**Product**
A small 3D-printed desktop robot arm, moved by hobby servos. It picks up a light block, swings it round and puts it down.

**Who needs it and why**
- Schools and hobbyists who teach or learn programming. They order direct from the maker.
- They already use the Arduino tools and want to stay with them.
- About 100 a year, made to order.

**What it must do**
- Carry 20 g, standing free, anywhere within 150 mm of the base's centre.
- Further out, the base may be screwed down and the load held for a few seconds only.
- Reach 200 mm from the base's centre.
- Pick from the table it stands on, from 100 to 150 mm out.
- Grip blocks up to 15 mm wide.
- Cover at least 160° around its base.
- Work through an hour's lesson of moves and pauses.

**Limits**
- Base within 170 x 170 mm; the electronics may lie beside it.
- Whole arm under 200 g.
- Dry rooms, 10 to 35 °C.
- 5 V only. A stalled arm must not load the computer's port.

**What it must fit**
- Classroom boards with four holes at 90° on a 140 mm circle, for 3 mm countersunk screws.

**Repair**
- A failed drive can be replaced with a screwdriver and a soldering iron.

**Cost**
- Bought parts and material at most €25, for a selling price near €60.

**The maker**
- A small 3D-printing workshop. Its print beds are 180 mm square, and there is no money for moulds.
- One person does all the assembly.

---

**What 20 g at 150 mm asks of the arm**

Two things can fail: the shoulder drive, and the arm's footing. The 200 g limit settles the size of drive, since four standard servos of about 40 g weigh 160 g, and the prints take about 130 g more. That leaves micro servos, of which I take the common 9 g SG90. It stalls at 0.18 N m, and I allow half of that, 0.09 N m, as working torque through a lesson. One cheap type at every joint also serves the cost aim.

I set 113 mm from shoulder to elbow, 77 mm to the finger pivots and 35.5 mm to the tips. The estimated masses are 94 g for the base, 26 g for the turret with two servos, 11 g for the upper arm, 31 g for the forearm with two servos and 5 g for the fingers.

- **Shoulder, load 150 mm out.** The worst pose has the upper arm laid back level. 11 g at 56 mm, 31 g at 126, 5 g at 156 and 20 g at 161 make 0.084 N m. The leads bring it close to 0.09.
- **Shoulder, full stretch.** 11 g at 56 mm, 31 g at 155, 5 g at 205 and 20 g at 221 make 0.107 N m. That is over the working torque and under stall, so it is for short holds only.
- **Elbow, full stretch.** 31 g at 42 mm, 5 g at 92 and 20 g at 108 make 0.038 N m.

**Which joints, and where the servos sit**

| Choice | Alternative | Why it loses |
|---|---|---|
| Yaw, shoulder, elbow, gripper | A wrist servo as well | 9 g more near the gripper, about 135 mm from the shoulder, adds 0.012 N m to its 0.084 and takes it past 0.09 |
| Elbow servo at the elbow | Servo in the turret, with a linkage | Saves 9 g x 118 mm = 0.010 N m, but adds links and pivots to print and fit |
| Two geared fingers | Parallel-jaw linkage | More pivots, each with play; 15 mm blocks don't need it |
| Heavy printed base | Separate ballast | One more part to buy and fix |

Yaw needs no gearing, because the servo's own 180° covers the 160° asked. The elbow runs from 140° bent to 40° past straight. Picking from the table at 100 mm takes about 133° of bend, and at 150 mm about 104°.

**Keeping it on its feet**

The base is a 154 mm disc, 5 mm thick, with four holes on the 140 mm circle. It fits the print bed. The arm tips over the rim, at 77 mm.

The worst pose within 150 mm has the elbow 40° past straight. 26 g at 4 mm, 11 g at 61, 31 g at 132, 5 g at 142 and 20 g at 150, over 187 g in all, put the centre of mass 46 mm out. Tilt in the yaw joint takes it to 48. On a 120 mm disc, 38 g lighter, it would come to 48 x 187/149 = 60 mm, right at that disc's rim.

The base is also printed solid. At half its mass the worst case would be 48 x 187/140 = 64 mm out. That would leave 13 mm to the rim for starting and stopping a swing, where the solid disc leaves 29. The windows between the spokes save about 19 g of filament, and closing them could take the arm past 200 g. The board lies beside the disc, clear of its rim. At the yaw servo's free 600°/s, the load alone pulls outward with 0.33 N, 190 mm up: 0.063 N m, against the 0.053 that 187 g give over 29 mm. So the program must cap the swing's speed. Before any arm goes to a school, it must stay upright at that cap while swinging 20 g.

**A yaw joint without a bearing**

The yaw servo hangs upside down in the turret. Its shaft enters a double horn that is screwed into a recess under the base. The servo's collar and gear cap run 0.3 mm above the greased hub.

Small tilting moments stay in the shaft. With the arm out in front, the cap bears on the base beyond 0.3/8.9 rad = 1.9° of tilt. At full stretch with the load, 0.115 N m over 8.9 mm gives 13 N there. With the arm laid back, the collar bears 5.5 mm from the axis, and 0.099 N m gives 18 N. With friction of 0.2 either costs about 0.02 N m there and a little more in the shaft, which the servo has to spare. This saves a bought bearing, but at full stretch the fingertips can sink by 236 x 0.3/8.9 = 8 mm in front and 215 x 0.3/5.5 = 12 mm behind.

**Shoulder and elbow: one joint used twice**

An arm hung on the horn alone would load the servo's plastic shaft bearing sideways. Each fork therefore holds the horn on one side and turns on a shoulder screw on the other. The screw tightens on its 3.5 mm shoulder and can't pinch the rail.

The horn lies 0.7 mm deep in the rail, and its pocket takes the torque. The spacer boss opposite stands 1 mm off its wall. The fork can therefore pass the horn 0.8 mm to one side and then be drawn onto it, without bending.

At the fork, one 2 x 12.4 mm rail carries the torque. Less the pocket and hole, its section modulus is about 47 mm³, so stall gives 180/47 = 3.8 MPa, which is little for PLA.

**Gripper**

The servo sits under the forearm's nose and turns one finger, which drives the other through module 1 gear sectors. Half of 0.09 N m over 31 mm gives 1.45 N at each pad, against a 0.2 N load. The pads stand 0.2 mm apart when shut, so the servo is sent 5° further to take up the play and press. The idler's screw leaves it 0.3 mm of end play.

**Pieces, material and process**

A hundred sets a year don't pay for six moulds. PLA prints accurately and is stiff enough, and 35 °C is well below where it softens.

| Piece | Material | Process | What it asks of the shape |
|---|---|---|---|
| Base | PLA | Filament printing, solid, on its underside | Thin bridges over the horn recess; hub seat drilled |
| Turret | PLA | Filament printing, on the yaw servo's ear face | Support under the overhang |
| Upper arm | PLA | Filament printing, solid, on the rails' front edges | Layers run from joint to joint |
| Forearm | PLA | Filament printing, top face down | Gripper servo's recess needs no support |
| Driven finger | PLA | Filament printing, solid, 0.1 mm layers | Flat top; horn pocket open upward while printing |
| Idler finger | PLA | Filament printing, solid, 0.1 mm layers | Thin bridges under the screw head; bore drilled |

The servos, horns, screws, Nano board and supply socket are bought.

**Power and leads**

Four stalled servos draw 4 x 0.7 = 2.8 A. They have their own 5 V inlet, a keyed 3 A socket glued under the board. Its tails end in the servos' solder joints, so no motor current runs along the board's tracks. The board's USB supply diode is removed, so the servos can't draw on the computer.

The two upper leads cross the elbow in loops and run through 11 x 7.6 mm slots in the rungs. With the shoulder lead they drop down a channel in the turret's back. Loose loops across the base give the slack for yaw and shoulder.

**Assembly and service**

1. Screw the double horn into the base and grease the hub.
2. Fit both servos and the shoulder's horn to the turret, set it on the double horn and fit the yaw screw from below.
3. Fit the upper arm, then its centre, rail and pivot screws.
4. Build up the forearm with its servos, horns and fingers, then join it to the upper fork.
5. Take the USB diode off the board and glue on the supply socket. Thread, splice and solder the leads; set the travel and speed limits in the program.

Every servo comes out by its screws. Its lead must be unsoldered.

**Check against the brief**

| Target | Verdict |
|---|---|
| 20 g within 150 mm, standing free | To be tested with a swing at capped speed: centre of mass at worst 48 mm out at rest, inside the rim at 77. Shoulder close to 0.09 N m, also to be tested; if it overheats, it needs a stronger micro servo |
| 20 g further out, held briefly | To be tested: at least 0.107 N m, against 0.18 at stall |
| 200 mm reach | Met: 236 mm |
| Picking from the table, 100 to 150 mm | Met if the elbow's horn goes on the tooth that favours bending, since the spline's 17° steps can cost 8.6°: about 133° of bend at most, 140° available |
| 15 mm blocks | To be tested: the pads open to about 55 mm, but stand at about 15° to the faces of a 15 mm block. Held by its rear edges, it needs friction above tan 15° = 0.27; if it slips, the pads must be angled or faced with rubber |
| 160° around the base | Met: 180° |
| Base within 170 mm | Met: 154 mm |
| Under 200 g | To be weighed: an estimated 173 to 188 g with board and leads |
| An hour's lesson, dry, up to 35 °C | To be tested: the servos warm their PLA pockets; should these soften, turret and forearm must be PETG |
| 5 V; computer's port not loaded | Met: the USB diode is removed, and the servos run from a 5 V, 3 A adapter that isn't part of the arm |
| 140 mm hole circle | Met: 3.4 mm countersunk holes |
| Arduino tools | Met: an Arduino Nano, programmed over USB |
| Repair | Met for yaw and shoulder; the elbow and gripper leads also need new heat-shrink on their splices, which must come with the spare servo |
| €25 | Not costed: the parts must be priced before release. Served by one servo type, no bearings and no moulds |

Weak spots I accept, except the last:
- The pads swing rather than stay parallel, so round pieces may slip forward.
- Beyond about 200 mm, the lead under the gripper servo touches the table before the fingertips.
- The board lies loose on the table, and pulling the supply plug is the only stop. This stays open: schools must be asked whether they need a switch and a cover.

design.py (build123d, millimetres) builds the pieces and their assembly, and ends with product, the parts list, where each made piece names the folder of its shop programs. Its other words: bodies: what moves as one, the first standing still; joins: how the copies of a body hold; joints: a tree, each at 0 in the pose drawn; couples: gears, screws, belts and cables; cables: drawn only; order: each copy with the way it comes from, and how far; show: about six seconds of the product at work; beside: lies by the product; carries: the load of its use; yearly: how many are made in a year; spec: the ratings, loads, sizes and flows of such a product; drives: what moves each axis; tools: tool points with their payload. Part 1 of 2:

FILE: design.py
"""Desktop robot arm: six printed pieces, four SG90 servos and an Arduino Nano."""

from functools import cache
from math import acos, cos, degrees, radians, sin, tan

from build123d import *


YAW = -57  # heading of the arm, from +x
LEAN = 35  # upper arm, back from upright
DROOP = 10  # forearm, below level
OPENING = 28.5  # each finger, from shut

# SG90 servo: z = 0 under the ears, the output on the z axis, the lead at +x
SERVO_L, SERVO_W = 22.8, 12.2
SERVO_UP, SERVO_DOWN = 6.8, 15.9
SERVO_NOSE = 6.1  # output axis to the nearer end
SERVO_MID = SERVO_L / 2 - SERVO_NOSE  # output axis to the middle of the case
SERVO_CORNER, SERVO_EDGE = 1, 0.3
SERVO_SEAMS, SEAM = (3.6, -11), 0.2
CASE_SCREW_INSET, CASE_SCREW_D, CASE_SCREW_SINK = 1.5, 2.4, 1.3
EAR_SPAN, EAR_T, EAR_PITCH, EAR_HOLE, EAR_SLOT = 32.3, 2.5, 27.8, 2.1, 1.1
COLLAR_D, COLLAR_H, GEAR_CAP_D, GEAR_CAP_X = 11.6, 4, 5.6, -6.4
COLLAR_TOP = SERVO_UP + COLLAR_H
SPLINE_D, SPLINE_ROOT, SPLINE_TEETH, SPLINE_H = 4.8, 4.4, 21, 3
SPLINE_TOP = COLLAR_TOP + SPLINE_H
JOURNAL_L, SHAFT_TAP_L = 4, 4
LEAD_Z, WIRE_D = -12, 1.2

# Servo horns: z = 0 on the end of the spline
HORN_HUB_D, HORN_TIP_D, HORN_REACH = 7, 4, 18.5
SHORT_REACH, SHORT_HORN_TURN = 10, 28  # the horn under the driven finger
HORN_T, HORN_WEB, HORN_SOCKET = 1.5, 1.2, 2.5
HORN_HOLE, HORN_HOLES = 1, (7, 9.5, 14.5, 16.5)
HORN_SCREW_R = 12  # this hole is sold at 1 mm and drilled out for its screw at assembly
HORN_TOP = SPLINE_TOP + HORN_WEB
HORN_PLAY = 0.15

# Screws and their holes
EAR_SCREW_L, HORN_SCREW_L, RAIL_SCREW_L, CENTRE_SCREW_L, YAW_SCREW_L = 8, 5, 3, 6, 4.5
WAFER_HEAD_D, WAFER_HEAD_H = 4, 0.5  # extra-low heads keep 0.6 off the table under the base
SCREW_D, PILOT_D, CLEAR_D, EAR_PILOT_L = 2, 1.6, 2.4, 6.8
PIVOT_HEAD_D, PIVOT_HEAD_H = 5.4, 1.4
PIVOT_D, PIVOT_L, PIVOT_THREAD_D, PIVOT_THREAD_L = 3.5, 5, 2.5, 6
PIVOT_BORE, PIVOT_SEAT, PIVOT_PILOT, END_PLAY = 3.7, 3.6, 2, 0.3
LEAD_IN = 0.3
BRIDGE_STEP = 0.2  # a slot one layer deep lets a printed hole start in a bridged roof

# Servo seat, the same in turret and forearm
POCKET_PLAY = 0.5
POCKET_L, POCKET_W = SERVO_L + POCKET_PLAY, SERVO_W + POCKET_PLAY
SEAT_L = EAR_SPAN + POCKET_PLAY
SEAT_FAR, SEAT_NEAR, SEAT_WALL = 6.4, -18, 3  # ear face, pivot face, pivot wall
SEAT_BOSS_D, SEAT_BOSS_H = 5.4, 2.4  # thickens the wall round the pivot screw
SEAT_LEAD_IN, RIDGE_L, RIDGE_PLAY = 0.6, 14, 0.05  # a chamfer where the servo goes in, and two ridges that centre it where it stops
SIDE_OUTLET = SEAT_FAR + LEAD_Z
LEAD_WINDOW = (5.4, 4.6)
LEAD_GROOVE = 1.6  # takes a lead to its window while the servo slides in

# Base
BASE_D, BASE_T, BASE_CHAMFER = 154, 5, 2.5
WINDOW_D, HUB_D, SPOKE_W, WINDOW_EDGE = 90, 40, 20, 0.3
FOOT_PCD, FOOT_HOLE, FOOT_SINK = 140, 3.4, 7.2
# The hub's greased top is the yaw thrust face. Under a large tilting moment the servo's collar or gear cap bears on it and the shaft
# pulls the horn up onto its seat, which relieves the shaft and the horn's screws
THRUST_PLAY, HUB_SEAT_D = 0.3, 7.1  # with the yaw screw tight, the collar still runs clear of a web that prints thick
YAW_HORN_Z = BASE_T + THRUST_PLAY + COLLAR_TOP - HORN_TOP  # underside of the yaw horn

# Turret
TURRET_Z = YAW_HORN_Z + HORN_TOP
TURRET_W, SERVO_GAP = 18.8, 0.9
TURRET_STEP = TURRET_Z + SERVO_DOWN + SERVO_GAP
SHOULDER_X = 2 * SERVO_MID
SHOULDER_Z = TURRET_STEP + SERVO_W / 2
TURRET_TOP = SHOULDER_Z + SERVO_W / 2
YAW_WINDOW_Z = 27.4
CHANNEL_Y, RELIEF = 0.4, 3.6  # the leads' channel down the back, and the slopes beside it that the lowest rung passes

# Upper arm: z from shoulder to elbow
UPPER_L, RAIL_H, RAIL_T = 113, 12.4, 2
FORK_W, WAIST_W = 45.4, 20
FORK_L, WAIST_L = 25, 23
RUNG_T, RUNG_SLOT, SLOT_EDGE = 1.8, (11, 7.6), 0.4
CRANK_Z = (UPPER_L - WAIST_L) / 2
MITRE = 0.6  # a rail's inner corner stands this far along from its outer one
RUNGS = (FORK_L - MITRE, CRANK_Z, UPPER_L - CRANK_Z, UPPER_L - FORK_L + MITRE)
SPACER_D, SPACER_ROOT_D = 8.4, 11.6
FORK_SHIFT, SPACER_GAP = 0.8, 1  # a fork passes over its horn this far to the side and is then drawn onto it

# Forearm: x from elbow to gripper
FORE_L, FORE_H, FORE_W, FORE_WALL = 77, 12.6, 20, 2.2
FORE_CORNER, FORE_EDGE = 0.4, 0.3
FORE_STEP_X, CELL_X = 22, 24
TAPER_X = (30, 43.5)
RIB_X, RIB_HOLE = 43, 8
CELL_END_X, CHEEK_T = 68, 1.6
LUG_X, LUG_CHAMFER = 55.6, 2
NOSE_W, NOSE_FAR_X, NOSE_NEAR_X = 30.6, (50.5, 56), (70, 74)
GRIP_EAR_Z = -2.5  # the gripper servo's ears bear here
WALL_LEAD_HOLE = (-11.4, 2.4, 5)  # y, z, diameter
ELBOW_NOTCH_Y, ELBOW_NOTCH_Z = (-14, -3.2), 2.1

# Fingers: x along the shut finger, the pad toward -y, z as in the forearm
MODULE, TEETH, PRESSURE_ANGLE, BACKLASH = 1, 17, 20, 0.05
GEAR_CENTRES = MODULE * TEETH + 0.3
GRIP_Y = GEAR_CENTRES / 2
ROOT_R = MODULE * (TEETH / 2 - 1.25)
FINGER_TOP, FINGER_T, PAD_H = 12.6, 4, 8.2
KNUCKLE_X, CROOK_X, FINGER_L, PAD_L = 22, 20, 35.5, 9
PAD_Y, RAMP_Y = 0.1 - GRIP_Y, -2.2
HEEL_SLOPE, FINGER_CORNER, FINGER_EDGE = 1, 0.8, 0.3
SQUEEZE = 5  # the gripper's servo is sent this far past shut, to take up 2.2 degrees of play and press
DRIVE_SINK, IDLER_SINK = (5, 1.3), (7.6, 3.4)  # diameter and depth
IDLER_HUB_D = 11
GRIP_SERVO_Z = GRIP_EAR_Z - EAR_T
IDLER_HEAD_Z = FINGER_TOP - IDLER_SINK[1] + END_PLAY

# Arduino Nano: z = 0 on top of the board, the USB socket at -x
NANO_L, NANO_W, NANO_T = 43.2, 17.8, 1.6
PIN_PITCH, PIN_ROWS, PINS, PIN_HOLE, NANO_HOLE = 2.54, 15.24, 15, 1, 1.6
LED_ROW = (-3.6, -1.2, 1.2, 3.6)
NANO_AT, NANO_HEADING, NANO_TILT = (-38, 92, 7.1), -76.5, 8  # it lies on the supply socket, and the wires tilt it

# Supply socket, JST XH B2B-XH-A, on its side under the Nano
XH_BODY, XH_WALL, XH_DEPTH, XH_KEY = (7.4, 5.75, 7), 0.75, 5.3, 1
XH_PITCH, XH_PIN, XH_TAIL = 2.5, 0.64, 3.4
XH_AT = (5, -0.5)

# Heat-shrink sleeve over the splices in the gripper's lead, in the forearm's rear cell
SLEEVE_D, SLEEVE_WALL, SLEEVE_L = 4.2, 0.3, 16
SLEEVE_AT, SLEEVE_HEADING, SLEEVE_DIP = (25.5, -10.7, 3.5), 28, 10

FROM_BELOW = (Align.CENTER, Align.CENTER, Align.MIN)
FROM_ABOVE = (Align.CENTER, Align.CENTER, Align.MAX)


def across(y):
    """The plane at y that is sketched in x and z; it extrudes toward -y."""
    return Plane.XZ.offset(-y)


def tapered(big_d, small_d, length):
    """Two circles, the small one at x = length, joined by their tangents."""
    slope = acos((big_d - small_d) / 2 / length)
    corners = [(x + d / 2 * cos(slope), d / 2 * sin(slope)) for x, d in ((length, small_d), (0, big_d))]
    with BuildSketch(mode=Mode.PRIVATE) as outline:
        Polygon(*corners, *[(x, -y) for x, y in reversed(corners)], align=None)
        Circle(big_d / 2)
        with Locations((length, 0)):
            Circle(small_d / 2)
    return outline.sketch


def horn_outline(play=0, reach=HORN_REACH):
    return tapered(HORN_HUB_D + 2 * play, HORN_TIP_D + 2 * play, reach - HORN_TIP_D / 2)


def spline_outline():
    """The 21-tooth spline of a micro servo."""
    step = 180 / SPLINE_TEETH
    with BuildSketch(mode=Mode.PRIVATE) as outline:
        Polygon(*[polar((SPLINE_ROOT if k % 2 else SPLINE_D) / 2, k * step) for k in range(2 * SPLINE_TEETH)], align=None)
    return outline.sketch


def polar(radius, angle):
    return radius * cos(radians(angle)), radius * sin(radians(angle))


def tooth_outline():
    """One involute tooth, pointing along +x."""
    pitch_r = MODULE * TEETH / 2
    base_r, tip_r = pitch_r * cos(radians(PRESSURE_ANGLE)), pitch_r + MODULE

    def involute(r):
        angle = acos(base_r / r)
        return degrees(tan(angle) - angle)

    half = 90 / TEETH - degrees(BACKLASH / 2 / pitch_r) + involute(pitch_r)
    flank = [polar(r, half - involute(r)) for r in (base_r + (tip_r - base_r) * f for f in (0, 0.1, 0.3, 0.6, 1))]
    other = [(x, -y) for x, y in flank]
    with BuildSketch(mode=Mode.PRIVATE) as tooth:
        with BuildLine():
            Spline(*other)
            ThreePointArc(other[-1], (tip_r, 0), flank[-1])
            Spline(*flank)
            Polyline(flank[0], polar(ROOT_R - 0.5, half), polar(ROOT_R - 0.5, -half), other[0])
        make_face()
    return tooth.sketch


# Printed pieces


@cache
def make_base():
    horn = horn_outline(HORN_PLAY)
    with BuildPart() as base:
        Cylinder(BASE_D / 2, BASE_T, align=FROM_BELOW)
        chamfer(base.faces().sort_by(Axis.Z)[-1].edges(), BASE_CHAMFER)
        # Four windows between the spokes
        with BuildSketch():
            Circle(WINDOW_D / 2)
            Circle(HUB_D / 2, mode=Mode.SUBTRACT)
            Rectangle(BASE_D, SPOKE_W, mode=Mode.SUBTRACT)
            Rectangle(SPOKE_W, BASE_D, mode=Mode.SUBTRACT)
        extrude(amount=BASE_T, mode=Mode.SUBTRACT)
        chamfer([edge for window in base.faces().sort_by(Axis.Z)[-1].inner_wires() for edge in window.edges()], WINDOW_EDGE)
        # Bench holes for 3 mm countersunk screws
        with Locations((0, 0, BASE_T)), PolarLocations(FOOT_PCD / 2, 4):
            CounterSinkHole(FOOT_HOLE / 2, FOOT_SINK / 2, counter_sink_angle=90)
        # Recess for the SG90 double horn
        with BuildSketch():
            with PolarLocations(0, 2, start_angle=90):
                add(horn)
        extrude(amount=YAW_HORN_Z + HORN_T, mode=Mode.SUBTRACT)
        chamfer(base.faces().sort_by(Axis.Z)[0].inner_wires().sort_by_distance((0, 0, 0))[0].edges(), LEAD_IN)
        # Close seat for the horn's hub, and pilots for its screws
        with Locations((0, 0, BASE_T)):
            Hole(HUB_SEAT_D / 2)
            with PolarLocations(HORN_SCREW_R, 2, start_angle=90):
                Hole(PILOT_D / 2)
        with BuildSketch():
            with PolarLocations(0, 2, start_angle=90):
                add(horn)
            with BuildSketch(mode=Mode.INTERSECT), GridLocations(0, 2 * HORN_SCREW_R, 1, 2):
                Rectangle(HORN_HUB_D, PILOT_D + 0.1)
        extrude(amount=YAW_HORN_Z + HORN_T + BRIDGE_STEP, mode=Mode.SUBTRACT)
    return base.part


def seat_pocket(back=SEAT_NEAR + SEAT_WALL, mouth=SEAT_FAR):
    """Plan of the pocket for an SG90, with a lead-in at its mouth."""
    half = POCKET_L / 2
    side = [(half, back), (half, mouth - LEAD_IN), (half + LEAD_IN, mouth)]
    with BuildSketch(mode=Mode.PRIVATE) as plan:
        Polygon(*side, *[(-x, y) for x, y in reversed(side)], align=None)
    return plan.sketch


@cache
def seat_boss():
    """The cone inside a seat's pivot wall, on the joint's axis."""
    with BuildPart(across(SEAT_NEAR + SEAT_WALL + SEAT_BOSS_H), mode=Mode.PRIVATE) as boss:
        Cone(SEAT_BOSS_D / 2, SEAT_BOSS_D / 2 + SEAT_BOSS_H, SEAT_BOSS_H, align=FROM_BELOW)
    return boss.part


@cache
def seat_holes(middle):
    """Pilots for the pivot screw on the joint's axis and for the two ear screws of a servo whose middle is at that x."""
    with BuildPart(mode=Mode.PRIVATE) as holes:
        with BuildSketch(across(SEAT_FAR)):
            with Locations((middle, 0)), GridLocations(EAR_PITCH, 0, 2, 1):
                Circle(PILOT_D / 2)
        extrude(amount=EAR_PILOT_L)
        with BuildSketch(across(SEAT_NEAR)):
            Circle(PIVOT_PILOT / 2)
        extrude(amount=-SEAT_WALL - SEAT_BOSS_H)
    return holes.part


@cache
def seat_ridges():
    """Two ridges along the upper edges of a seat. The case's round corners stop on their slopes, which centre it on the joint's axis."""
    level = FORE_H / 2 - FORE_EDGE
    tip = (SERVO_L + SERVO_W) / 2 - 2 * SERVO_CORNER + (SERVO_CORNER + RIDGE_PLAY) / sin(radians(45)) - level
    with BuildPart(mode=Mode.PRIVATE) as ridges:
        with BuildSketch(across(SEAT_FAR - 2 * LEAD_IN)):
            Polygon((tip, level), (tip + 1, level - 1), (tip + 1, FORE_H / 2), (tip + FORE_EDGE, FORE_H / 2), align=None)
            mirror(about=Plane.YZ)
        extrude(amount=RIDGE_L)
    return ridges.part


@cache
def seat_mouth():
    """Lead-in for a servo that enters its seat from below, at z = 0: one chamfer for each end of the case and one for the ears."""
    with BuildPart(mode=Mode.PRIVATE) as mouth:
        with BuildSketch(across(SEAT_FAR)):
            Trapezoid(POCKET_L + 2 * SEAT_LEAD_IN, SEAT_LEAD_IN, 45, align=(Align.CENTER, Align.MIN))
        extrude(amount=SEAT_FAR - SEAT_NEAR - SEAT_WALL)
        with BuildSketch(Plane.YZ):
            Polygon((SEAT_FAR - SEAT_LEAD_IN, 0), (SEAT_FAR, 0), (SEAT_FAR, SEAT_LEAD_IN), align=None)
        extrude(amount=SEAT_L / 2, both=True)
    return mouth.part


@cache
def make_turret():
    rear, wall, window_z = SERVO_MID - SEAT_L / 2, (SEAT_L - POCKET_L) / 2, YAW_WINDOW_Z - LEAD_WINDOW[1] / 2
    yaw_pocket, shoulder_pocket = seat_pocket(-POCKET_W / 2, TURRET_W / 2), seat_pocket()
    boss, holes, ridges, mouth = seat_boss(), seat_holes(-SERVO_MID), seat_ridges(), seat_mouth()
    with BuildPart() as turret:
        # Lower block for the yaw servo, upper block for the shoulder servo
        with Locations((SERVO_MID, 0, TURRET_Z)):
            Box(SEAT_L, TURRET_W, TURRET_STEP - TURRET_Z, align=FROM_BELOW)
        with Locations((SERVO_MID, (SEAT_FAR + SEAT_NEAR) / 2, TURRET_STEP)):
            Box(SEAT_L, SEAT_FAR - SEAT_NEAR, TURRET_TOP - TURRET_STEP, align=FROM_BELOW)
        # SG90 pockets; the yaw servo slides in from the far side
        with BuildSketch(Plane.XY.offset(TURRET_Z)):
            with Locations((SERVO_MID, 0)):
                add(yaw_pocket)
        extrude(amount=TURRET_STEP - TURRET_Z, mode=Mode.SUBTRACT)
        with BuildSketch(Plane.XY.offset(TURRET_STEP)):
            with Locations((SERVO_MID, 0)):
                add(shoulder_pocket)
        extrude(amount=TURRET_TOP - TURRET_STEP, mode=Mode.SUBTRACT)
        # The shoulder servo goes in from above and stops on the ridges
        with Locations((SERVO_MID, 0, SHOULDER_Z)):
            add(ridges, rotation=(0, 180, 0))
        with Locations((SERVO_MID, 0, TURRET_TOP)):
            add(mouth, rotation=(0, 180, 0), mode=Mode.SUBTRACT)
        # Lower windows, front and rear; the yaw lead leaves by the rear one
        with Locations((SERVO_MID, 0, YAW_WINDOW_Z)):
            Box(SEAT_L, *LEAD_WINDOW, mode=Mode.SUBTRACT)
        with Locations((rear + wall - LEAD_GROOVE, 0, window_z)):
            Box(wall, TURRET_W, LEAD_WINDOW[1], align=Align.MIN, mode=Mode.SUBTRACT)
        # Upper window for the shoulder lead
        with Locations((SERVO_MID + POCKET_L / 2, SIDE_OUTLET, SHOULDER_Z - LEAD_WINDOW[0] / 2)):
            Box(2 * wall, LEAD_WINDOW[1], LEAD_WINDOW[0], align=FROM_BELOW, mode=Mode.SUBTRACT)
            Box(2 * LEAD_GROOVE, LEAD_WINDOW[1], SERVO_W, align=FROM_BELOW, mode=Mode.SUBTRACT)
        # Channel down the back: the leads lie in it, 5.7 mm or more under the lowest rung's path, and leave below the upper arm
        with Locations((rear, SEAT_NEAR + SEAT_WALL, window_z)):
            Box(wall + 1, CHANNEL_Y - SEAT_NEAR - SEAT_WALL, TURRET_TOP, align=Align.MIN, mode=Mode.SUBTRACT)
        for y, foot in ((SEAT_FAR, TURRET_TOP - RELIEF), (CHANNEL_Y, TURRET_STEP)):
            with BuildSketch(across(y)):
                Polygon((rear, foot), (rear + RELIEF, TURRET_TOP), (rear, TURRET_TOP), align=None)
            extrude(amount=y - SEAT_NEAR, mode=Mode.SUBTRACT)
        with Locations((SHOULDER_X, 0, SHOULDER_Z)):
            add(boss)
            add(holes, mode=Mode.SUBTRACT)
        # Pilots for the yaw servo's ears
        with BuildSketch(Plane.XY.offset(TURRET_Z)):
            with Locations((SERVO_MID, 0)), GridLocations(EAR_PITCH, 0, 2, 1):
                Circle(PILOT_D / 2)
        extrude(amount=EAR_PILOT_L, mode=Mode.SUBTRACT)
    return turret.part


@cache
def make_upper_arm():
    fork, waist = FORK_W / 2, WAIST_W / 2
    outer = [(fork, -RAIL_H / 2), (fork, FORK_L), (waist, CRANK_Z), (waist, UPPER_L - CRANK_Z), (fork, UPPER_L - FORK_L), (fork, UPPER_L + RAIL_H / 2)]
    inner = [(y - RAIL_T, z + shift) for (y, z), shift in zip(outer, (0, -MITRE, -MITRE, MITRE, MITRE, 0))]
    horn = horn_outline(HORN_PLAY)
    with BuildPart() as arm:
        # Two cranked rails and four rungs
        with BuildSketch(Plane.YZ):
            Polygon(*outer, *[(-y, z) for y, z in reversed(outer)], align=None)
            with BuildSketch(mode=Mode.SUBTRACT):
                Polygon(*inner, *[(-y, z) for y, z in reversed(inner)], align=None)
                with Locations(*[(0, z) for z in RUNGS]):
                    Rectangle(FORK_W, RUNG_T, mode=Mode.SUBTRACT)
        extrude(amount=RAIL_H / 2, both=True)
        # Round fork ends
        with BuildSketch(Plane.XZ):
            with Locations((0, UPPER_L / 2)):
                SlotCenterToCenter(UPPER_L, RAIL_H, rotation=90)
        extrude(amount=FORK_W, both=True, mode=Mode.INTERSECT)
        # Lead slots in the rungs, with broken edges
        with BuildSketch(*[Plane.XY.offset(z) for z in RUNGS]):
            SlotOverall(*RUNG_SLOT, rotation=90)
        extrude(amount=RUNG_T, both=True, mode=Mode.SUBTRACT)
        chamfer([edge for face in arm.faces().filter_by(Plane.XY) for slot in face.inner_wires() for edge in slot.edges()], SLOT_EDGE)
        for z, toward in ((0, 90), (UPPER_L, -90)):
            # Spacer boss and pivot bore in the near rail
            with Locations(across(SEAT_NEAR - SPACER_GAP)), Locations((0, z)):
                Cone(SPACER_D / 2, SPACER_ROOT_D / 2, fork - RAIL_T + SEAT_NEAR - SPACER_GAP, align=FROM_BELOW)
            with Locations(across(-fork)), Locations((0, z)):
                CounterSinkHole(PIVOT_BORE / 2, PIVOT_BORE / 2 + LEAD_IN, PIVOT_L, counter_sink_angle=90)
            # Pocket for the SG90 single horn in the far rail
            with BuildSketch(across(SEAT_FAR + HORN_TOP)):
                with Locations(Location((0, z), toward)):
                    add(horn)
            extrude(amount=HORN_T, mode=Mode.SUBTRACT)
            chamfer(arm.edges(Select.LAST).group_by(Axis.Y)[0], LEAD_IN)
            with BuildSketch(across(fork)):
                with Locations(Location((0, z), toward)), Locations((0, 0), (HORN_SCREW_R, 0)):
                    Circle(CLEAR_D / 2)
            extrude(amount=RAIL_T, mode=Mode.SUBTRACT)
    return arm.part


@cache
def make_forearm():
    rear, waist, nose = SERVO_MID - SEAT_L / 2, FORE_W / 2, NOSE_W / 2
    grip_x = FORE_L - SERVO_MID
    front, inside, wall_y = grip_x + SEAT_L / 2, waist - FORE_WALL, SEAT_NEAR + SEAT_WALL
    pocket_y = GRIP_Y - POCKET_W / 2
    cheek_y = pocket_y - CHEEK_T
    pocket, boss, holes, ridges, mouth = seat_pocket(), seat_boss(), seat_holes(SERVO_MID), seat_ridges(), seat_mouth()
    with BuildPart() as arm:
        with BuildSketch() as plan:
            Polygon(
                (rear, SEAT_NEAR), (TAPER_X[0], SEAT_NEAR), (TAPER_X[1], -waist), (NOSE_NEAR_X[0], -waist),
                (NOSE_NEAR_X[1], -nose), (front, -nose), (front, nose), (NOSE_FAR_X[1], nose), (NOSE_FAR_X[0], waist),
                (FORE_STEP_X, waist), (FORE_STEP_X, SEAT_FAR), (rear, SEAT_FAR), align=None)
            # SG90 pockets, open to the far side
            with Locations((SERVO_MID, 0)):
                add(pocket, mode=Mode.SUBTRACT)
            with Locations((grip_x, pocket_y)):
                Rectangle(POCKET_L, SEAT_L, align=(Align.CENTER, Align.MIN), mode=Mode.SUBTRACT)
            # Two open cells
            Polygon((CELL_X, wall_y), (TAPER_X[0] + MITRE, wall_y), (RIB_X, -inside), (RIB_X, inside), (CELL_X, inside), align=None, mode=Mode.SUBTRACT)
            Polygon(
                (RIB_X + FORE_WALL, -inside), (CELL_END_X, -inside), (CELL_END_X, cheek_y), (LUG_X + LUG_CHAMFER, cheek_y),
                (LUG_X, cheek_y + LUG_CHAMFER), (LUG_X, inside), (RIB_X + FORE_WALL, inside), align=None, mode=Mode.SUBTRACT)
            fillet(plan.vertices(), FORE_CORNER)
        extrude(amount=FORE_H / 2, both=True)
        chamfer(arm.edges().filter_by(Plane.XY), FORE_EDGE)
        # The elbow servo goes in from below and stops on the ridges
        with Locations((SERVO_MID, 0, 0)):
            add(ridges)
        with Locations((SERVO_MID, 0, -FORE_H / 2)):
            add(mouth, mode=Mode.SUBTRACT)
        # Recess for the gripper servo's ears
        with Locations((grip_x - SEAT_L / 2, pocket_y - LEAD_IN, GRIP_EAR_Z)):
            Box(FORE_L, NOSE_W, FORE_H, align=(Align.MIN, Align.MIN, Align.MAX), mode=Mode.SUBTRACT)
        with BuildSketch(across(pocket_y)):
            with Locations((grip_x, GRIP_EAR_Z)):
                Trapezoid(POCKET_L + 2 * LEAD_IN, LEAD_IN, 45, align=(Align.CENTER, Align.MIN))
        extrude(amount=-NOSE_W, mode=Mode.SUBTRACT)
        with Locations((grip_x, GRIP_Y, FORE_H / 2)), GridLocations(EAR_PITCH, 0, 2, 1):
            Hole(PILOT_D / 2)
        # Seat and pilot for the idler's pivot screw
        with Locations((FORE_L, -GRIP_Y, FORE_H / 2)):
            CounterBoreHole(PIVOT_PILOT / 2, PIVOT_SEAT / 2, FORE_H / 2 - IDLER_HEAD_Z + PIVOT_L)
        add(boss)
        add(holes, mode=Mode.SUBTRACT)
        # Ways for the leads: holes in the middle rib and the cross wall, a notch under the rear wall that they swing through as the elbow straightens
        with BuildSketch(Plane.YZ.offset(RIB_X)):
            Circle(RIB_HOLE / 2)
        extrude(amount=FORE_WALL, mode=Mode.SUBTRACT)
        with BuildSketch(Plane.YZ.offset(CELL_X)):
            with Locations(WALL_LEAD_HOLE[:2]):
                Circle(WALL_LEAD_HOLE[2] / 2)
        extrude(amount=SERVO_MID + POCKET_L / 2 - CELL_X, mode=Mode.SUBTRACT)
        with BuildSketch(Plane.YZ.offset(rear)):
            with Locations((ELBOW_NOTCH_Y[0], ELBOW_NOTCH_Z)):
                Rectangle(ELBOW_NOTCH_Y[1] - ELBOW_NOTCH_Y[0], FORE_H, align=(Align.MIN, Align.MAX))
        extrude(amount=(SEAT_L - POCKET_L) / 2, mode=Mode.SUBTRACT)
    return arm.part


def finger_blank(phase, teeth):
    """Gear sector, cranked finger and deep pad. phase: the turn of the teeth from the mesh line, in pitches."""
    pitch, tooth = 360 / TEETH, tooth_outline()
    heel_x, low = FINGER_L - PAD_L, FINGER_TOP - FINGER_T
    with BuildPart(mode=Mode.PRIVATE) as finger:
        with BuildSketch(Plane.XY.offset(FINGER_TOP)) as plan:
            Polygon(
                (0, 0), (CROOK_X, 0), (heel_x - HEEL_SLOPE, CROOK_X - heel_x + HEEL_SLOPE), (heel_x, PAD_Y), (FINGER_L, PAD_Y),
                (FINGER_L, ROOT_R + KNUCKLE_X - FINGER_L), (KNUCKLE_X, ROOT_R), (0, ROOT_R), align=None)
            fillet(plan.vertices().filter_by_position(Axis.X, 1, FINGER_L), FINGER_CORNER)
        extrude(amount=-PAD_H)
        # Thin it behind the pad, with a 45 degree ramp
        with BuildSketch(Plane.YZ):
            Polygon((RAMP_Y, low), (RAMP_Y - PAD_H, low - PAD_H), (FINGER_L, low - PAD_H), (FINGER_L, low), align=None)
        extrude(amount=FINGER_L + 1, both=True, mode=Mode.SUBTRACT)
        chamfer(finger.faces().sort_by(Axis.Z)[-1].edges(), FINGER_EDGE)
        with BuildSketch(Plane.XY.offset(FINGER_TOP)):
            Circle(ROOT_R)
            with Locations(*[Location((0, 0), 270 + (phase + k) * pitch) for k in teeth]):
                add(tooth)
        extrude(amount=-FINGER_T)
    return finger.part


@cache
def make_driven_finger():
    blank, horn = finger_blank(-0.25, range(-7, 4)), horn_outline(HORN_PLAY, SHORT_REACH)
    with BuildPart() as finger:
        add(blank)
        # Pocket for the SG90 short horn
        with BuildSketch(Plane.XY.offset(GRIP_SERVO_Z + HORN_TOP)):
            add(horn, rotation=SHORT_HORN_TURN)
        extrude(amount=-FINGER_T, mode=Mode.SUBTRACT)
        chamfer(finger.faces().filter_by(Plane.XY).sort_by(Axis.Z)[1].inner_wires()[0].edges(), LEAD_IN)
        with Locations((0, 0, FINGER_TOP)):
            CounterBoreHole(CLEAR_D / 2, DRIVE_SINK[0] / 2, DRIVE_SINK[1])
    return finger.part


@cache
def make_idler_finger():
    blank = mirror(finger_blank(0.25, range(-8, 4)), Plane.XZ)
    with BuildPart() as finger:
        add(blank)
        # Hub that runs on the nose
        with Locations((0, 0, FORE_H / 2)):
            Cylinder(IDLER_HUB_D / 2, FINGER_TOP - FORE_H / 2, align=FROM_BELOW)
        with Locations((0, 0, FINGER_TOP)):
            CounterBoreHole(PIVOT_BORE / 2, IDLER_SINK[0] / 2, IDLER_SINK[1])
        for layers, length in ((1, IDLER_SINK[0]), (2, PIVOT_BORE + 0.1)):
            with BuildSketch(Plane.XY.offset(FINGER_TOP)):
                Circle(IDLER_SINK[0] / 2)
                Rectangle(length + 0.1, PIVOT_BORE + 0.1, mode=Mode.INTERSECT)
            extrude(amount=-IDLER_SINK[1] - layers * BRIDGE_STEP, mode=Mode.SUBTRACT)
    return finger.part


# Bought pieces


@cache
def make_servo_case():
    """Holds the motor, four spur stages of 260:1, the potentiometer and the driver board."""
    with BuildPart() as case:
        with BuildSketch(Plane.XY.offset(-SERVO_DOWN)):
            with Locations((-SERVO_MID, 0)):
                RectangleRounded(SERVO_L, SERVO_W, SERVO_CORNER)
        extrude(amount=SERVO_DOWN + SERVO_UP)
        chamfer(case.edges().filter_by(Plane.XY), SERVO_EDGE)
        # Seams between lid, middle and floor
        with BuildSketch(*[Plane.XY.offset(z) for z in SERVO_SEAMS]):
            with Locations((-SERVO_MID, 0)):
                Rectangle(SERVO_L + 1, SERVO_W + 1)
                RectangleRounded(SERVO_L - 2 * SEAM, SERVO_W - 2 * SEAM, SERVO_CORNER - SEAM, mode=Mode.SUBTRACT)
        extrude(amount=SEAM, mode=Mode.SUBTRACT)
        # Slotted ears
        with BuildSketch():
            with Locations((-SERVO_MID, 0)):
                RectangleRounded(EAR_SPAN, SERVO_W, SERVO_CORNER)
                with PolarLocations(EAR_PITCH / 2, 2):
                    Circle(EAR_HOLE / 2, mode=Mode.SUBTRACT)
                    Rectangle(EAR_SPAN, EAR_SLOT, align=(Align.MIN, Align.CENTER), mode=Mode.SUBTRACT)
        extrude(amount=EAR_T)
        # Gear covers
        with BuildSketch(Plane.XY.offset(SERVO_UP - SERVO_EDGE)):
            Circle(COLLAR_D / 2)
            with Locations((GEAR_CAP_X, 0)):
                Circle(GEAR_CAP_D / 2)
        extrude(amount=COLLAR_H + SERVO_EDGE)
        chamfer(case.faces().sort_by(Axis.Z)[-1].edges(), SERVO_EDGE)
        with Locations((0, 0, COLLAR_TOP)):
            Hole(SPLINE_D / 2 + 0.05, JOURNAL_L)
        # Four case screws, sunk in the corners of the floor
        with Locations((-SERVO_MID, 0, -SERVO_DOWN)), GridLocations(SERVO_L - 2 * CASE_SCREW_INSET, SERVO_W - 2 * CASE_SCREW_INSET, 2, 2):
            Box(CASE_SCREW_D + 0.8, CASE_SCREW_D + 0.8, CASE_SCREW_SINK, align=FROM_BELOW, mode=Mode.SUBTRACT)
            with Locations((0, 0, SERVO_EDGE)):
                Cylinder(CASE_SCREW_D / 2, CASE_SCREW_SINK - SERVO_EDGE, align=FROM_BELOW)
                Box(1.5, 0.4, 0.5, align=FROM_BELOW, mode=Mode.SUBTRACT)
                Box(0.4, 1.5, 0.5, align=FROM_BELOW, mode=Mode.SUBTRACT)
        # Lead outlet
        with Locations((SERVO_NOSE, 0, LEAD_Z)):
            Box(3, 3 * WIRE_D + 0.4, WIRE_D + 0.4, mode=Mode.SUBTRACT)
    return case.part


@cache
def make_servo_output():
    spline = spline_outline()
    with BuildPart() as output:
        with Locations((0, 0, COLLAR_TOP - JOURNAL_L)):
            Cylinder(SPLINE_D / 2, JOURNAL_L, align=FROM_BELOW)
        with BuildSketch(Plane.XY.offset(COLLAR_TOP)):
            add(spline)
        extrude(amount=SPLINE_H)
        with Locations((0, 0, SPLINE_TOP)):
            Hole(SCREW_D / 2, SHAFT_TAP_L)
    return output.part


def servo_horn(arms, screw_hole=HORN_HOLE, reach=HORN_REACH):
    outline, spline = horn_outline(reach=reach), spline_outline()
    with BuildPart() as part:
        with BuildSketch(Plane.XY.offset(HORN_WEB)):
            with PolarLocations(0, arms):
                add(outline)
            with PolarLocations(0, arms), Locations(*[(r, 0) for r in HORN_HOLES if r < reach - HORN_HOLE]):
                Circle(HORN_HOLE / 2, mode=Mode.SUBTRACT)
            with PolarLocations(HORN_SCREW_R, arms):
                Circle(screw_hole / 2, mode=Mode.SUBTRACT)
        extrude(amount=-HORN_T)
        with Locations((0, 0, HORN_WEB)):
            Cylinder(HORN_HUB_D / 2, HORN_WEB + HORN_SOCKET, align=FROM_ABOVE)
            Hole(SCREW_D / 2 + 0.1)
        with BuildSketch():
            add(spline)
        extrude(amount=-HORN_SOCKET, mode=Mode.SUBTRACT)
    return part.part


@cache
def make_single_horn():
    return servo_horn(1, PILOT_D)


@cache
def make_double_horn():
    return servo_horn(2, SCREW_D + 0.1)


@cache
def make_short_horn():
    return servo_horn(1, reach=SHORT_REACH)


def screw(head_d, head_h, shank, crown=0.8):
    """A pan head with a cross recess over a shank of (diameter, depth) corners."""
    with BuildPart() as part:
        with BuildSketch(Plane.XZ) as section:
            Polygon((0, head_h), (0, -shank[-1][1]), *[(d / 2, -z) for d, z in reversed(shank)], (head_d / 2, 0), (head_d / 2, head_h), align=None)
            fillet(section.vertices().group_by(Axis.X)[-1].sort_by(Axis.Y)[-1], crown)
        revolve(axis=Axis.Z)
        with Locations((0, 0, head_h)), PolarLocations(0, 2, angular_range=180):
            Box(head_d * 0.55, head_d * 0.13, head_h * 0.65, align=FROM_ABOVE, mode=Mode.SUBTRACT)
    return part.part


def blunt_shank(length):
    return [(SCREW_D, 0), (SCREW_D, length - 0.25), (1.5, length)]


@cache
def make_ear_screw():
    return screw(3.8, 1.6, [(SCREW_D, 0), (SCREW_D, EAR_SCREW_L - 1.6), (0.4, EAR_SCREW_L)])


@cache
def make_horn_screw():
    return screw(WAFER_HEAD_D, WAFER_HEAD_H, blunt_shank(HORN_SCREW_L), 0.3)


@cache
def make_rail_screw():
    return screw(WAFER_HEAD_D, WAFER_HEAD_H, blunt_shank(RAIL_SCREW_L), 0.3)


@cache
def make_centre_screw():
    return screw(4, 1.6, blunt_shank(CENTRE_SCREW_L))


@cache
def make_yaw_screw():
    return screw(WAFER_HEAD_D, WAFER_HEAD_H, blunt_shank(YAW_SCREW_L), 0.3)


@cache
def make_pivot_screw():
    tip = PIVOT_L + PIVOT_THREAD_L
    return screw(PIVOT_HEAD_D, PIVOT_HEAD_H, [(PIVOT_D, 0), (PIVOT_D, PIVOT_L), (PIVOT_THREAD_D, PIVOT_L), (PIVOT_THREAD_D, tip - 0.6), (1.6, tip)], 0.4)


@cache
def make_lead_sleeve():
    with BuildPart() as sleeve:
        with BuildSketch(Plane.YZ):
            Circle(SLEEVE_D / 2)
            Circle(SLEEVE_D / 2 - SLEEVE_WALL, mode=Mode.SUBTRACT)
        extrude(amount=SLEEVE_L)
    return sleeve.part


@cache
def make_nano_board():
    with BuildPart() as board:
        with BuildSketch():
            RectangleRounded(NANO_L, NANO_W, 0.5)
            with GridLocations(PIN_PITCH, PIN_ROWS, PINS, 2):
                Circle(PIN_HOLE / 2, mode=Mode.SUBTRACT)
            with GridLocations(PIN_PITCH * (PINS + 1), PIN_ROWS, 2, 2):
                Circle(NANO_HOLE / 2, mode=Mode.SUBTRACT)
            with Locations((PIN_PITCH * PINS / 2, 0)), GridLocations(PIN_PITCH, PIN_PITCH, 2, 3):
                Circle(PIN_HOLE / 2, mode=Mode.SUBTRACT)
        extrude(amount=-NANO_T)
    return board.part


@cache
def make_nano_usb_socket():
    """USB-C receptacle, 8.34 x 2.56 inside, its mouth at x = 0."""
    with BuildPart() as socket:
        with BuildSketch(Plane.YZ):
            with Locations((0, 1.6)):
                SlotOverall(8.9, 3.2)
        extrude(amount=9.5)
        with BuildSketch(Plane.YZ):
            with Locations((0, 1.6)):
                SlotOverall(8.34, 2.56)
                Rectangle(6.7, 0.7, mode=Mode.SUBTRACT)
        extrude(amount=6.2, mode=Mode.SUBTRACT)
    return socket.part


@cache
def make_nano_processor():
    """ATmega328P in TQFP-32."""
    with BuildPart() as chip:
        Box(7, 7, 1.1, align=FROM_BELOW)
        chamfer(chip.faces().sort_by(Axis.Z)[-1].edges(), 0.2)
        with PolarLocations(4, 4), GridLocations(0, 0.8, 1, 8):
            Box(1.1, 0.4, 0.5, align=FROM_BELOW)
    return chip.part


@cache
def make_nano_reset_button():
    with BuildPart() as button:
        Box(3.6, 6, 1.7, align=FROM_BELOW)
        Box(1.4, 3, 2.5, align=FROM_BELOW)
    return button.part


def package(length, width, height):
    with BuildPart() as body:
        Box(length, width, height, align=FROM_BELOW)
        chamfer(body.faces().sort_by(Axis.Z)[-1].edges(), 0.15)
    return body.part


@cache
def make_nano_led():
    return package(2, 1.25, 0.8)


@cache
def make_nano_resistor():
    return package(1.6, 0.8, 0.5)


@cache
def make_nano_resonator():
    return package(3.2, 1.3, 0.9)


@cache
def make_nano_usb_bridge():
    return package(9.9, 3.9, 1.5)


@cache
def make_nano_regulator():
    return package(3.5, 6.5, 1.6)


@cache
def make_supply_socket():
    """Two-pole keyed header for a JST XHP-2 plug, its mouth toward +z."""
    width, thick, high = XH_BODY
    with BuildPart() as socket:
        Box(*XH_BODY, align=FROM_BELOW)
        with BuildSketch(Plane.XY.offset(high)):
            Rectangle(width - 2 * XH_WALL, thick - 2 * XH_WALL)
            with Locations((0, thick / 2)), GridLocations(width - 2 * XH_WALL - 2 * XH_KEY, 0, 2, 1):
                Rectangle(XH_KEY, thick)
        extrude(amount=-XH_DEPTH, mode=Mode.SUBTRACT)
        with Locations((0, 0, -XH_TAIL)), GridLocations(XH_PITCH, 0, 2, 1):
            Box(XH_PIN, XH_PIN, XH_TAIL + high - 1, align=FROM_BELOW)
    return socket.part

# Where the links stand
TURRET = Rot(0, 0, YAW)
UPPER_ARM = TURRET * Pos(SHOULDER_X, 0, SHOULDER_Z) * Rot(0, -LEAN, 0)
FOREARM = UPPER_ARM * Pos(0, 0, UPPER_L) * Rot(0, LEAN + DROOP, 0)
DRIVEN_FINGER = FOREARM * Pos(FORE_L, GRIP_Y) * Rot(0, 0, OPENING)
IDLER_FINGER = FOREARM * Pos(FORE_L, -GRIP_Y) * Rot(0, 0, -OPENING)
SLEEVE = FOREARM * Pos(*SLEEVE_AT) * Rot(0, 0, SLEEVE_HEADING) * Rot(0, SLEEVE_DIP, 0)
NANO = Pos(*NANO_AT) * Rot(0, 0, NANO_HEADING) * Rot(0, -NANO_TILT, 0)
NANO_UNDER = NANO * Pos(0, 0, -NANO_T) * Rot(180, 0, 0)
SUPPLY = NANO * Pos(*XH_AT, -NANO_T - XH_BODY[1] / 2) * Rot(-90, 0, 0)

# Servo cases and their outputs: yaw, shoulder, elbow, gripper
FACING_FAR = Pos(0, SEAT_FAR, 0) * Rot(-90, 0, 0)
CASES = [
    TURRET * Pos(0, 0, TURRET_Z) * Rot(0, 180, 0),
    TURRET * Pos(SHOULDER_X, 0, SHOULDER_Z) * FACING_FAR,
    FOREARM * FACING_FAR * Rot(0, 0, 180),
    FOREARM * Pos(FORE_L, GRIP_Y, GRIP_SERVO_Z),
]
OUTPUTS = [
    Pos(0, 0, TURRET_Z) * Rot(0, 180, 90),
    UPPER_ARM * FACING_FAR * Rot(0, 0, -90),
    UPPER_ARM * Pos(0, 0, UPPER_L) * FACING_FAR * Rot(0, 0, 90),
    DRIVEN_FINGER * Pos(0, 0, GRIP_SERVO_Z) * Rot(0, 0, SHORT_HORN_TURN),
]
RAIL_FACE = FORK_W / 2 - SEAT_FAR  # outside of the far rail, over a servo's ears
EAR_SCREWS = [
    case * Pos(side * EAR_PITCH / 2 - SERVO_MID, 0, 0) * (Rot(180, 0, 0) if case is CASES[3] else Pos(0, 0, EAR_T))
    for case in CASES for side in (-1, 1)
]
CENTRE_SCREWS = [output * Pos(0, 0, z) for output, z in zip(OUTPUTS[1:], (RAIL_FACE, RAIL_FACE, FINGER_TOP - DRIVE_SINK[1] - GRIP_SERVO_Z))]
HORN_SCREWS = [OUTPUTS[0] * Pos(side * HORN_SCREW_R, 0, HORN_TOP) for side in (-1, 1)]
RAIL_SCREWS = [output * Pos(HORN_SCREW_R, 0, RAIL_FACE) for output in OUTPUTS[1:3]]  # they keep the horns' arms in the pockets, which take the torque
FACING_NEAR = Pos(0, SEAT_NEAR - PIVOT_L, 0) * Rot(90, 0, 0)
PIVOT_SCREWS = [
    TURRET * Pos(SHOULDER_X, 0, SHOULDER_Z) * FACING_NEAR,
    FOREARM * FACING_NEAR,
    FOREARM * Pos(FORE_L, -GRIP_Y, IDLER_HEAD_Z),
]

if __name__ == "__main__":
    assembly = Compound(children=[
        Pos() * make_base(),  # Base-1
        TURRET * make_turret(),  # Turret-1
        UPPER_ARM * make_upper_arm(),  # Upper arm-1
        FOREARM * make_forearm(),  # Forearm-1
        DRIVEN_FINGER * make_driven_finger(),  # Driven finger-1
        IDLER_FINGER * make_idler_finger(),  # Idler finger-1
        *[place * make_servo_case() for place in CASES],  # Servo case
        *[place * make_servo_output() for place in OUTPUTS],  # Servo output
        OUTPUTS[0] * Pos(0, 0, SPLINE_TOP) * make_double_horn(),  # Double horn-1
        *[place * Pos(0, 0, SPLINE_TOP) * make_single_horn() for place in OUTPUTS[1:3]],  # Single horn
        OUTPUTS[3] * Pos(0, 0, SPLINE_TOP) * make_short_horn(),  # Short horn-1
        *[place * make_ear_screw() for place in EAR_SCREWS],  # Ear screw
        *[place * make_centre_screw() for place in CENTRE_SCREWS],  # Centre screw
        OUTPUTS[0] * Pos(0, 0, HORN_TOP) * make_yaw_screw(),  # Yaw screw-1
        *[place * make_horn_screw() for place in HORN_SCREWS],  # Horn screw
        *[place * make_rail_screw() for place in RAIL_SCREWS],  # Rail screw
        *[place * make_pivot_screw() for place in PIVOT_SCREWS],  # Pivot screw
        SLEEVE * make_lead_sleeve(),  # Lead sleeve-1
        NANO * make_nano_board(),  # Nano board-1
        NANO * Pos(-NANO_L / 2 - 4, 0) * make_nano_usb_socket(),  # Nano USB socket-1
        NANO * Pos(-6.4, 0) * Rot(0, 0, 45) * make_nano_processor(),  # Nano processor-1
        NANO * Pos(4.4, 0.5) * make_nano_reset_button(),  # Nano reset button-1
        *[NANO * Pos(12, y) * make_nano_led() for y in LED_ROW],  # Nano LED
        *[NANO * Pos(8.5, y) * make_nano_resistor() for y in LED_ROW],  # Nano resistor
        NANO * Pos(0, 4.2) * Rot(0, 0, -45) * make_nano_resonator(),  # Nano resonator-1
        NANO_UNDER * Pos(-5.5, 0) * make_nano_usb_bridge(),  # Nano USB bridge-1
        NANO_UNDER * Pos(12, 0) * make_nano_regulator(),  # Nano regulator-1
        SUPPLY * make_supply_socket(),  # Supply socket-1
    ])


def at(place, *point):
    return tuple((place * Pos(*point)).position)


def way(place, *direction):
    return tuple((place * Pos(*direction)).position - place.position)


def copies(name, *numbers):
    return [f"{name}-{n}" for n in numbers]


def put(place, direction, travel, *names):
    return {"put": list(names), "from": way(place, *direction), "travel": travel}


def wafer_tapping_screw(length, grams):
    return {"bought": f"wafer head tapping screw for plastics {SCREW_D} x {length}, blunt tip, cross recess", "material": "steel", "finish": "zinc steel", "grams": grams,
            "threads": [{"male": True, "d": SCREW_D, "pitch": -0.63, "from": [0, 0, 0], "to": [0, 0, -length]}]}


def servo(n):
    return f"Servo case-{n}", f"Servo output-{n}"


# Leads. A row is a link, a place on it and, for three cores side by side, the side that the yellow one lies on.
# Both upper leads cross the elbow in a loop round its axis, long enough for the whole range, so they lie still in the rungs.
# At the shoulder all leads drop through the turret's channel, slide in it, and draw their slack from the loops on the base.
# Behind the turret they stay below the upper arm, even when that lies level. A lead's points keep to their links
BASE, BOARD = ("base", Pos()), ("base", NANO)
TOWER, ARM, FORE, SLEEVED = ("turret", TURRET), ("upper arm", UPPER_ARM), ("forearm", FOREARM), ("forearm", SLEEVE)
X, Y, Z = Vector(1, 0, 0), Vector(0, 1, 0), Vector(0, 0, 1)
OUTLET = SERVO_NOSE - 1.3  # the leads start inside the cases
GRIP_OUTLET = GRIP_SERVO_Z + LEAD_Z
UNDER_BOARD = -NANO_T - WIRE_D / 2
PAD_5V, PAD_GND, PAD_D3, PAD_D4, PAD_D5, PAD_D6 = [
    ((n - (PINS + 1) / 2) * PIN_PITCH, row * PIN_ROWS / 2) for n, row in ((12, -1), (14, -1), (10, 1), (9, 1), (8, 1), (7, 1))
]
CORE_FINISHES = ("#4a2e26 plastic", "#c8452c plastic", "#d9ae35 plastic")  # ground, 5 V, signal


def on(link, *points):
    return [(link[0], Vector(at(link[1], *point))) for point in points]


def headings(points):
    """The direction of a smooth run at each of its points."""
    legs = [(b - a).normalized() for a, b in zip(points, points[1:])]
    return [legs[0], *[(a + b).normalized() for a, b in zip(legs, legs[1:])], legs[-1]]


def cable(run, d, finish):
    ways = headings([point for _, point in run])
    return {"d": d, "finish": finish, "through": [[body, tuple(point), tuple(heading)] for (body, point), heading in zip(run, ways)]}


def cores(rows):
    """The brown, red and yellow run of a three-core lead."""
    middle = [on(link, point)[0] for link, point, _ in rows]
    sides = [Vector(way(link[1], *side)) for link, _, side in rows]
    sides = [(side - heading * side.dot(heading)).normalized() for side, heading in zip(sides, headings([point for _, point in middle]))]
    return [[(body, point + side * k * WIRE_D) for (body, point), side in zip(middle, sides)] for k in (-1, 0, 1)]


def soldered(pad, face):
    """A wire's last bend, from the board's edge onto a pad on top (1) or underneath (-1)."""
    x, y = pad
    z = (WIRE_D / 2 + NANO_T / 2) * face - NANO_T / 2
    return on(BOARD, (x, y * 1.3, z), (x, y, z))


def lead(rows, *tails):
    return [cable(run + tail, WIRE_D, finish) for run, tail, finish in zip(cores(rows), tails, CORE_FINISHES)]


YAW_LEAD = lead(
    [(TOWER, (-OUTLET, 0, TURRET_Z - LEAD_Z), Y), (TOWER, (-11, 0, TURRET_Z - LEAD_Z), Y), (TOWER, (-15, 0.5, 24.5), Y), (TOWER, (-16, 2, 18.5), Y),
     (TOWER, (-20, 3.5, 14.5), Y), (TOWER, (-25.5, 4, 16.5), Y), (BASE, (-16, 28, 21.5), -Y), (BASE, (-23.5, 27, 20), -Y), (BASE, (-31, 27, 16), -Y), (BASE, (-38.5, 28.5, 13), -Y)],
    on(BASE, (-44.5, 35, 9.5), (-47, 63, 7.5), (-49, 69.5, 6.5)) + soldered(PAD_GND, -1),
    on(BASE, (-48, 36, 10), (-52, 49, 7), (-58.5, 65.5, 6), (-65, 70.5, 6), (-65.5, 76.5, 5.5), (-59.5, 81.5, 6), (-52.5, 81.5, 6.5)) + soldered(PAD_5V, -1),
    on(BASE, (-45.5, 27, 11), (-51, 27.5, 10.5), (-54.5, 32, 10.5), (-54, 58.5, 11), (-49, 63, 11.5), (-42, 64, 11.5), (-33, 67, 12), (-24.5, 75.5, 12), (-20, 84, 10.5), (-22, 90, 9)) + soldered(PAD_D4, 1),
)
SHOULDER_LEAD = lead(
    [(TOWER, (SHOULDER_X + OUTLET, SIDE_OUTLET, SHOULDER_Z), -Z), (TOWER, (20.5, SIDE_OUTLET, SHOULDER_Z), -Z), (TOWER, (24.5, -5.5, 40.5), Y - Z), (TOWER, (25, -6, 44.5), Y),
     (TOWER, (21.5, -6, 47), Y), (TOWER, (16, -6, 48), Y), (TOWER, (9, -5, 48), Y), (TOWER, (0, -4.5, 47), Y), (TOWER, (-5.5, -4.5, 46.5), Y), (TOWER, (-8.5, -4.5, 43), Y),
     (TOWER, (-8.5, -4.5, 36.5), Y), (TOWER, (-11, -4.5, 31.5), Y), (TOWER, (-16, -3.5, 30), Y), (TOWER, (-23, -2, 30), Y),
     (BASE, (-18, 24, 29), -Y), (BASE, (-22.5, 27.5, 28), -Y - Z), (BASE, (-26, 29.5, 25), -Y), (BASE, (-30, 31.5, 20), -Y), (BASE, (-34, 34, 14), X - Y), (BASE, (-39, 38, 9), X), (BASE, (-41, 64.5, 6), X)],
    on(BASE, (-45, 68.5, 4), (-49.5, 72, 4.5)) + soldered(PAD_GND, -1),
    on(BASE, (-43.5, 71.5, 2), (-50, 74.5, 2), (-53, 79, 4.5)) + soldered(PAD_5V, -1),
    on(BASE, (-35, 71.5, 4), (-26, 76, 4), (-20.5, 82, 5.5), (-21.5, 87.5, 8.5)) + soldered(PAD_D3, 1),
)
# The elbow's own lead ends behind the turret, where three soldered splices and 26 AWG wire lengthen it; each core runs on through its splice
SPLICES = [on(TOWER, *ends) for ends in (((-21.5, -3, 27), (-26.5, -6, 26)), ((-19, -8, 28.5), (-21.5, -14, 26)), ((-15, -11, 29), (-17.5, -16, 26.5)))]
ELBOW_LEAD = lead(
    [(FORE, (-OUTLET, SIDE_OUTLET, 0), Z), (FORE, (-8, SIDE_OUTLET, 0), Z), (FORE, (-12, -6, -2.5), Y + Z), (FORE, (-12, -6, -7), Y), (FORE, (-8, -5.5, -10), Y), (FORE, (-1, -4.5, -9.5), Y),
     (ARM, (0.5, -3, 96), Y), (ARM, (0, -2.3, RUNGS[3]), Y), (ARM, (0, -3, 79), Y), (ARM, (0, -2.8, RUNGS[2]), Y), (ARM, (0, -1.5, 57), Y), (ARM, (0, -1.5, RUNGS[1]), X + Y),
     (ARM, (0.5, -1, 36), X), (ARM, (0, -3, RUNGS[0]), X), (TOWER, (-2, -7.5, 52), X), (TOWER, (-4.5, -11.5, 47), X), (TOWER, (-6.5, -12.3, 41), X), (TOWER, (-7, -12, 35.5), X)],
    on(TOWER, (-10.5, -9, 30), (-15.5, -4.5, 27.5)) + SPLICES[0]
    + on(BASE, (-23, 17, 23), (-27, 16.5, 20), (-32.5, 14.5, 16), (-37.5, 9, 12.5), (-45.5, 7.5, 12), (-53.5, 13.5, 10.5), (-61, 18, 10), (-67.5, 25, 10.5), (-70.5, 35, 10), (-70.5, 55, 10), (-72, 62, 10.5), (-68, 66.5, 10.5), (-59, 67, 11.5)) + soldered(PAD_GND, 1),
    on(TOWER, (-9.5, -10, 31), (-14, -7, 29)) + SPLICES[1]
    + on(BASE, (-27, 9.5, 23), (-33, 8, 19), (-39, 9, 16), (-46, 7, 13.5), (-52, 10, 12.5), (-57.5, 14.5, 11.5), (-62, 19, 11.5), (-67, 25.5, 12), (-71, 32.5, 12), (-71, 52.5, 12), (-73, 64.5, 12), (-73, 72.5, 12.5), (-67, 77, 13), (-59.5, 80, 13)) + soldered(PAD_5V, 1),
    on(TOWER, (-8.5, -11, 30.5)) + SPLICES[2]
    + on(BASE, (-26.5, 6, 23), (-30.5, 4.5, 20), (-35.5, 4, 17), (-42, 4, 16), (-48, 6, 15.5), (-51.5, 13, 15), (-50.5, 24, 16), (-47.5, 56, 16), (-43, 62.5, 16), (-34.5, 67.5, 16.5), (-28, 72.5, 16), (-21.5, 81, 14), (-20, 88, 11.5), (-23.5, 92.5, 9)) + soldered(PAD_D5, 1),
)
# The gripper's own lead ends in the forearm's sleeve, where three staggered splices, each in a thin sleeve, join it to twisted 26 AWG wire
GRIPPER_LEAD = lead(
    [(FORE, (FORE_L + OUTLET, GRIP_Y, GRIP_OUTLET), Y), (FORE, (84, GRIP_Y, -18), Y), (FORE, (85, GRIP_Y, -21), Y), (FORE, (83.5, 9, -23.5), Y), (FORE, (80, 9.5, -24.5), Y),
     (FORE, (72, 11, -23), Y), (FORE, (61, 11, -22), Y), (FORE, (55.5, 8.5, -16), Y), (FORE, (53.5, 3, -8), Y), (FORE, (50.5, 0.5, -2.5), Y), (FORE, (44, -1, -0.5), Y),
     (SLEEVED, (SLEEVE_L, 0, 0), Y), (SLEEVED, (0, 0, 0), Y), (FORE, (21, -11.8, 2.6), Y), (FORE, (16, -11.8, 1.8), Y), (FORE, (9, -11.5, -2.5), Y), (FORE, (2, -11.5, -4.5), Y),
     (FORE, (-4, -11.8, -4), Y), (FORE, (-8.5, -11.8, -6), Y), (FORE, (-8.5, -11.3, -10.5), Y), (FORE, (-4, -8.5, -12.5), Y + Z), (ARM, (-6, -3, 99), Y), (ARM, (-1.5, 1.5, 94), Y),
     (ARM, (0, 2.3, RUNGS[3]), Y), (ARM, (0, 2.5, 78), Y), (ARM, (0, 2.5, 72.5), X), (ARM, (0, 2.5, RUNGS[2]), -Y), (ARM, (0, 3, 62), -X),
     (ARM, (0, 3, 56), Y), (ARM, (0, 2.5, 51), X), (ARM, (0, 2.5, RUNGS[1]), -Y), (ARM, (0, 3, 40), -X), (ARM, (0, 2.5, 35), Y), (ARM, (0, 1, 30), X + Y),
     (ARM, (0, -0.8, RUNGS[0]), X), (TOWER, (1.5, -4.5, 53), X), (TOWER, (1, -10, 49.5), X), (TOWER, (-0.5, -12.3, 44), X), (TOWER, (-2, -12.5, 37), X), (TOWER, (-4, -12.8, 30.5), X),
     (TOWER, (-8.5, -13.5, 26), X + Z), (BASE, (-21, 2.5, 23), -Y), (BASE, (-25.5, 3, 20), -Z), (BASE, (-30, 3.5, 17), Y), (BASE, (-36, 4.5, 13), Z), (BASE, (-42, 6, 10.5), -Y), (BASE, (-48, 7.5, 9.5), -Z)],
    on(BASE, (-54, 11, 9), (-59, 14, 9.5), (-66, 20, 8), (-70, 26, 9), (-73, 35.5, 8), (-73, 55.5, 8), (-70, 62, 8), (-63, 63, 8.5), (-55.5, 67, 9)) + soldered(PAD_GND, 1),
    on(BASE, (-54, 10, 7.5), (-59.5, 13.5, 7.5), (-63.5, 20, 6.5), (-69.5, 26.5, 7), (-72, 35, 6.5), (-72, 55, 6), (-74, 63.5, 8.5), (-71.5, 71.5, 9.5), (-67, 77.5, 10), (-58.5, 79, 10.5)) + soldered(PAD_5V, 1),
    on(BASE, (-52.5, 13, 8), (-55.5, 22.5, 8), (-55.5, 51.5, 8), (-51, 57.5, 10), (-46, 61, 13), (-37, 65, 13.5), (-28, 76, 14.5), (-21, 85.5, 15), (-20, 92, 12), (-23.5, 95, 9)) + soldered(PAD_D6, 1),
)
SPLICE_SLEEVES = [cable(splice, 2.4, finish) for splice, finish in zip(SPLICES, ("black rubber", "#c93b5a plastic", "#d8cb6a plastic"))]
SOLDER_JOINTS = [cable(soldered(pad, 1), 1.5, "zinc steel") for pad in (PAD_5V, PAD_GND, PAD_D3, PAD_D4, PAD_D5, PAD_D6)]
# Two 22 AWG tails join the supply socket's pins to the joints in which the servos' red and brown cores meet
SUPPLY_TAILS = [
    cable(on(("base", SUPPLY), (side * XH_PITCH / 2, 0, -XH_TAIL / 2)) + on(BOARD, bend, (*pad, UNDER_BOARD)), WIRE_D, finish)
    for side, bend, pad, finish in ((-1, (5.5, -6, -4), PAD_5V, CORE_FINISHES[1]), (1, (9.5, -5, -4), PAD_GND, CORE_FINISHES[0]))
]

SERVO = "SG90 hobby servo, micro 9 g, plastic gears, potentiometer feedback, 0.18 N m at 4.8 V, 0.7 A stall"
CONTROLLER = "Arduino Nano V3 controller module, ATmega328P, USB-C, 5 V"
NANO_PARTS = [
    "Nano board-1", "Nano USB socket-1", "Nano processor-1", "Nano reset button-1", *copies("Nano LED", 1, 2, 3, 4),
    *copies("Nano resistor", 1, 2, 3, 4), "Nano resonator-1", "Nano USB bridge-1", "Nano regulator-1",
]
AXES = ("yaw", "shoulder", "elbow", "gripper")
STALL_NM, PAYLOAD_KG = 0.18, 0.02
UP, DOWN, FAR, NEAR = (0, 0, 1), (0, 0, -1), (0, 1, 0), (0, -1, 0)

product = {
    "name": "3D-printed servo robot arm",
    "yearly": 100,
    "pieces": {
        "Base": {"folder": "base", "material": "PLA", "finish": "#666c7a plastic"},
        "Turret": {"folder": "turret", "material": "PLA", "finish": "black plastic"},
        "Upper arm": {"folder": "upper_arm", "material": "PLA", "finish": "black plastic"},
        "Forearm": {"folder": "forearm", "material": "PLA", "finish": "#7d818c plastic"},
        "Driven finger": {"folder": "driven_finger", "material": "PLA", "finish": "black plastic"},
        "Idler finger": {"folder": "idler_finger", "material": "PLA", "finish": "black plastic"},
        "Servo case": {"bought": SERVO, "material": "PC", "finish": "translucent #1d3590 plastic", "grams": 8.7},
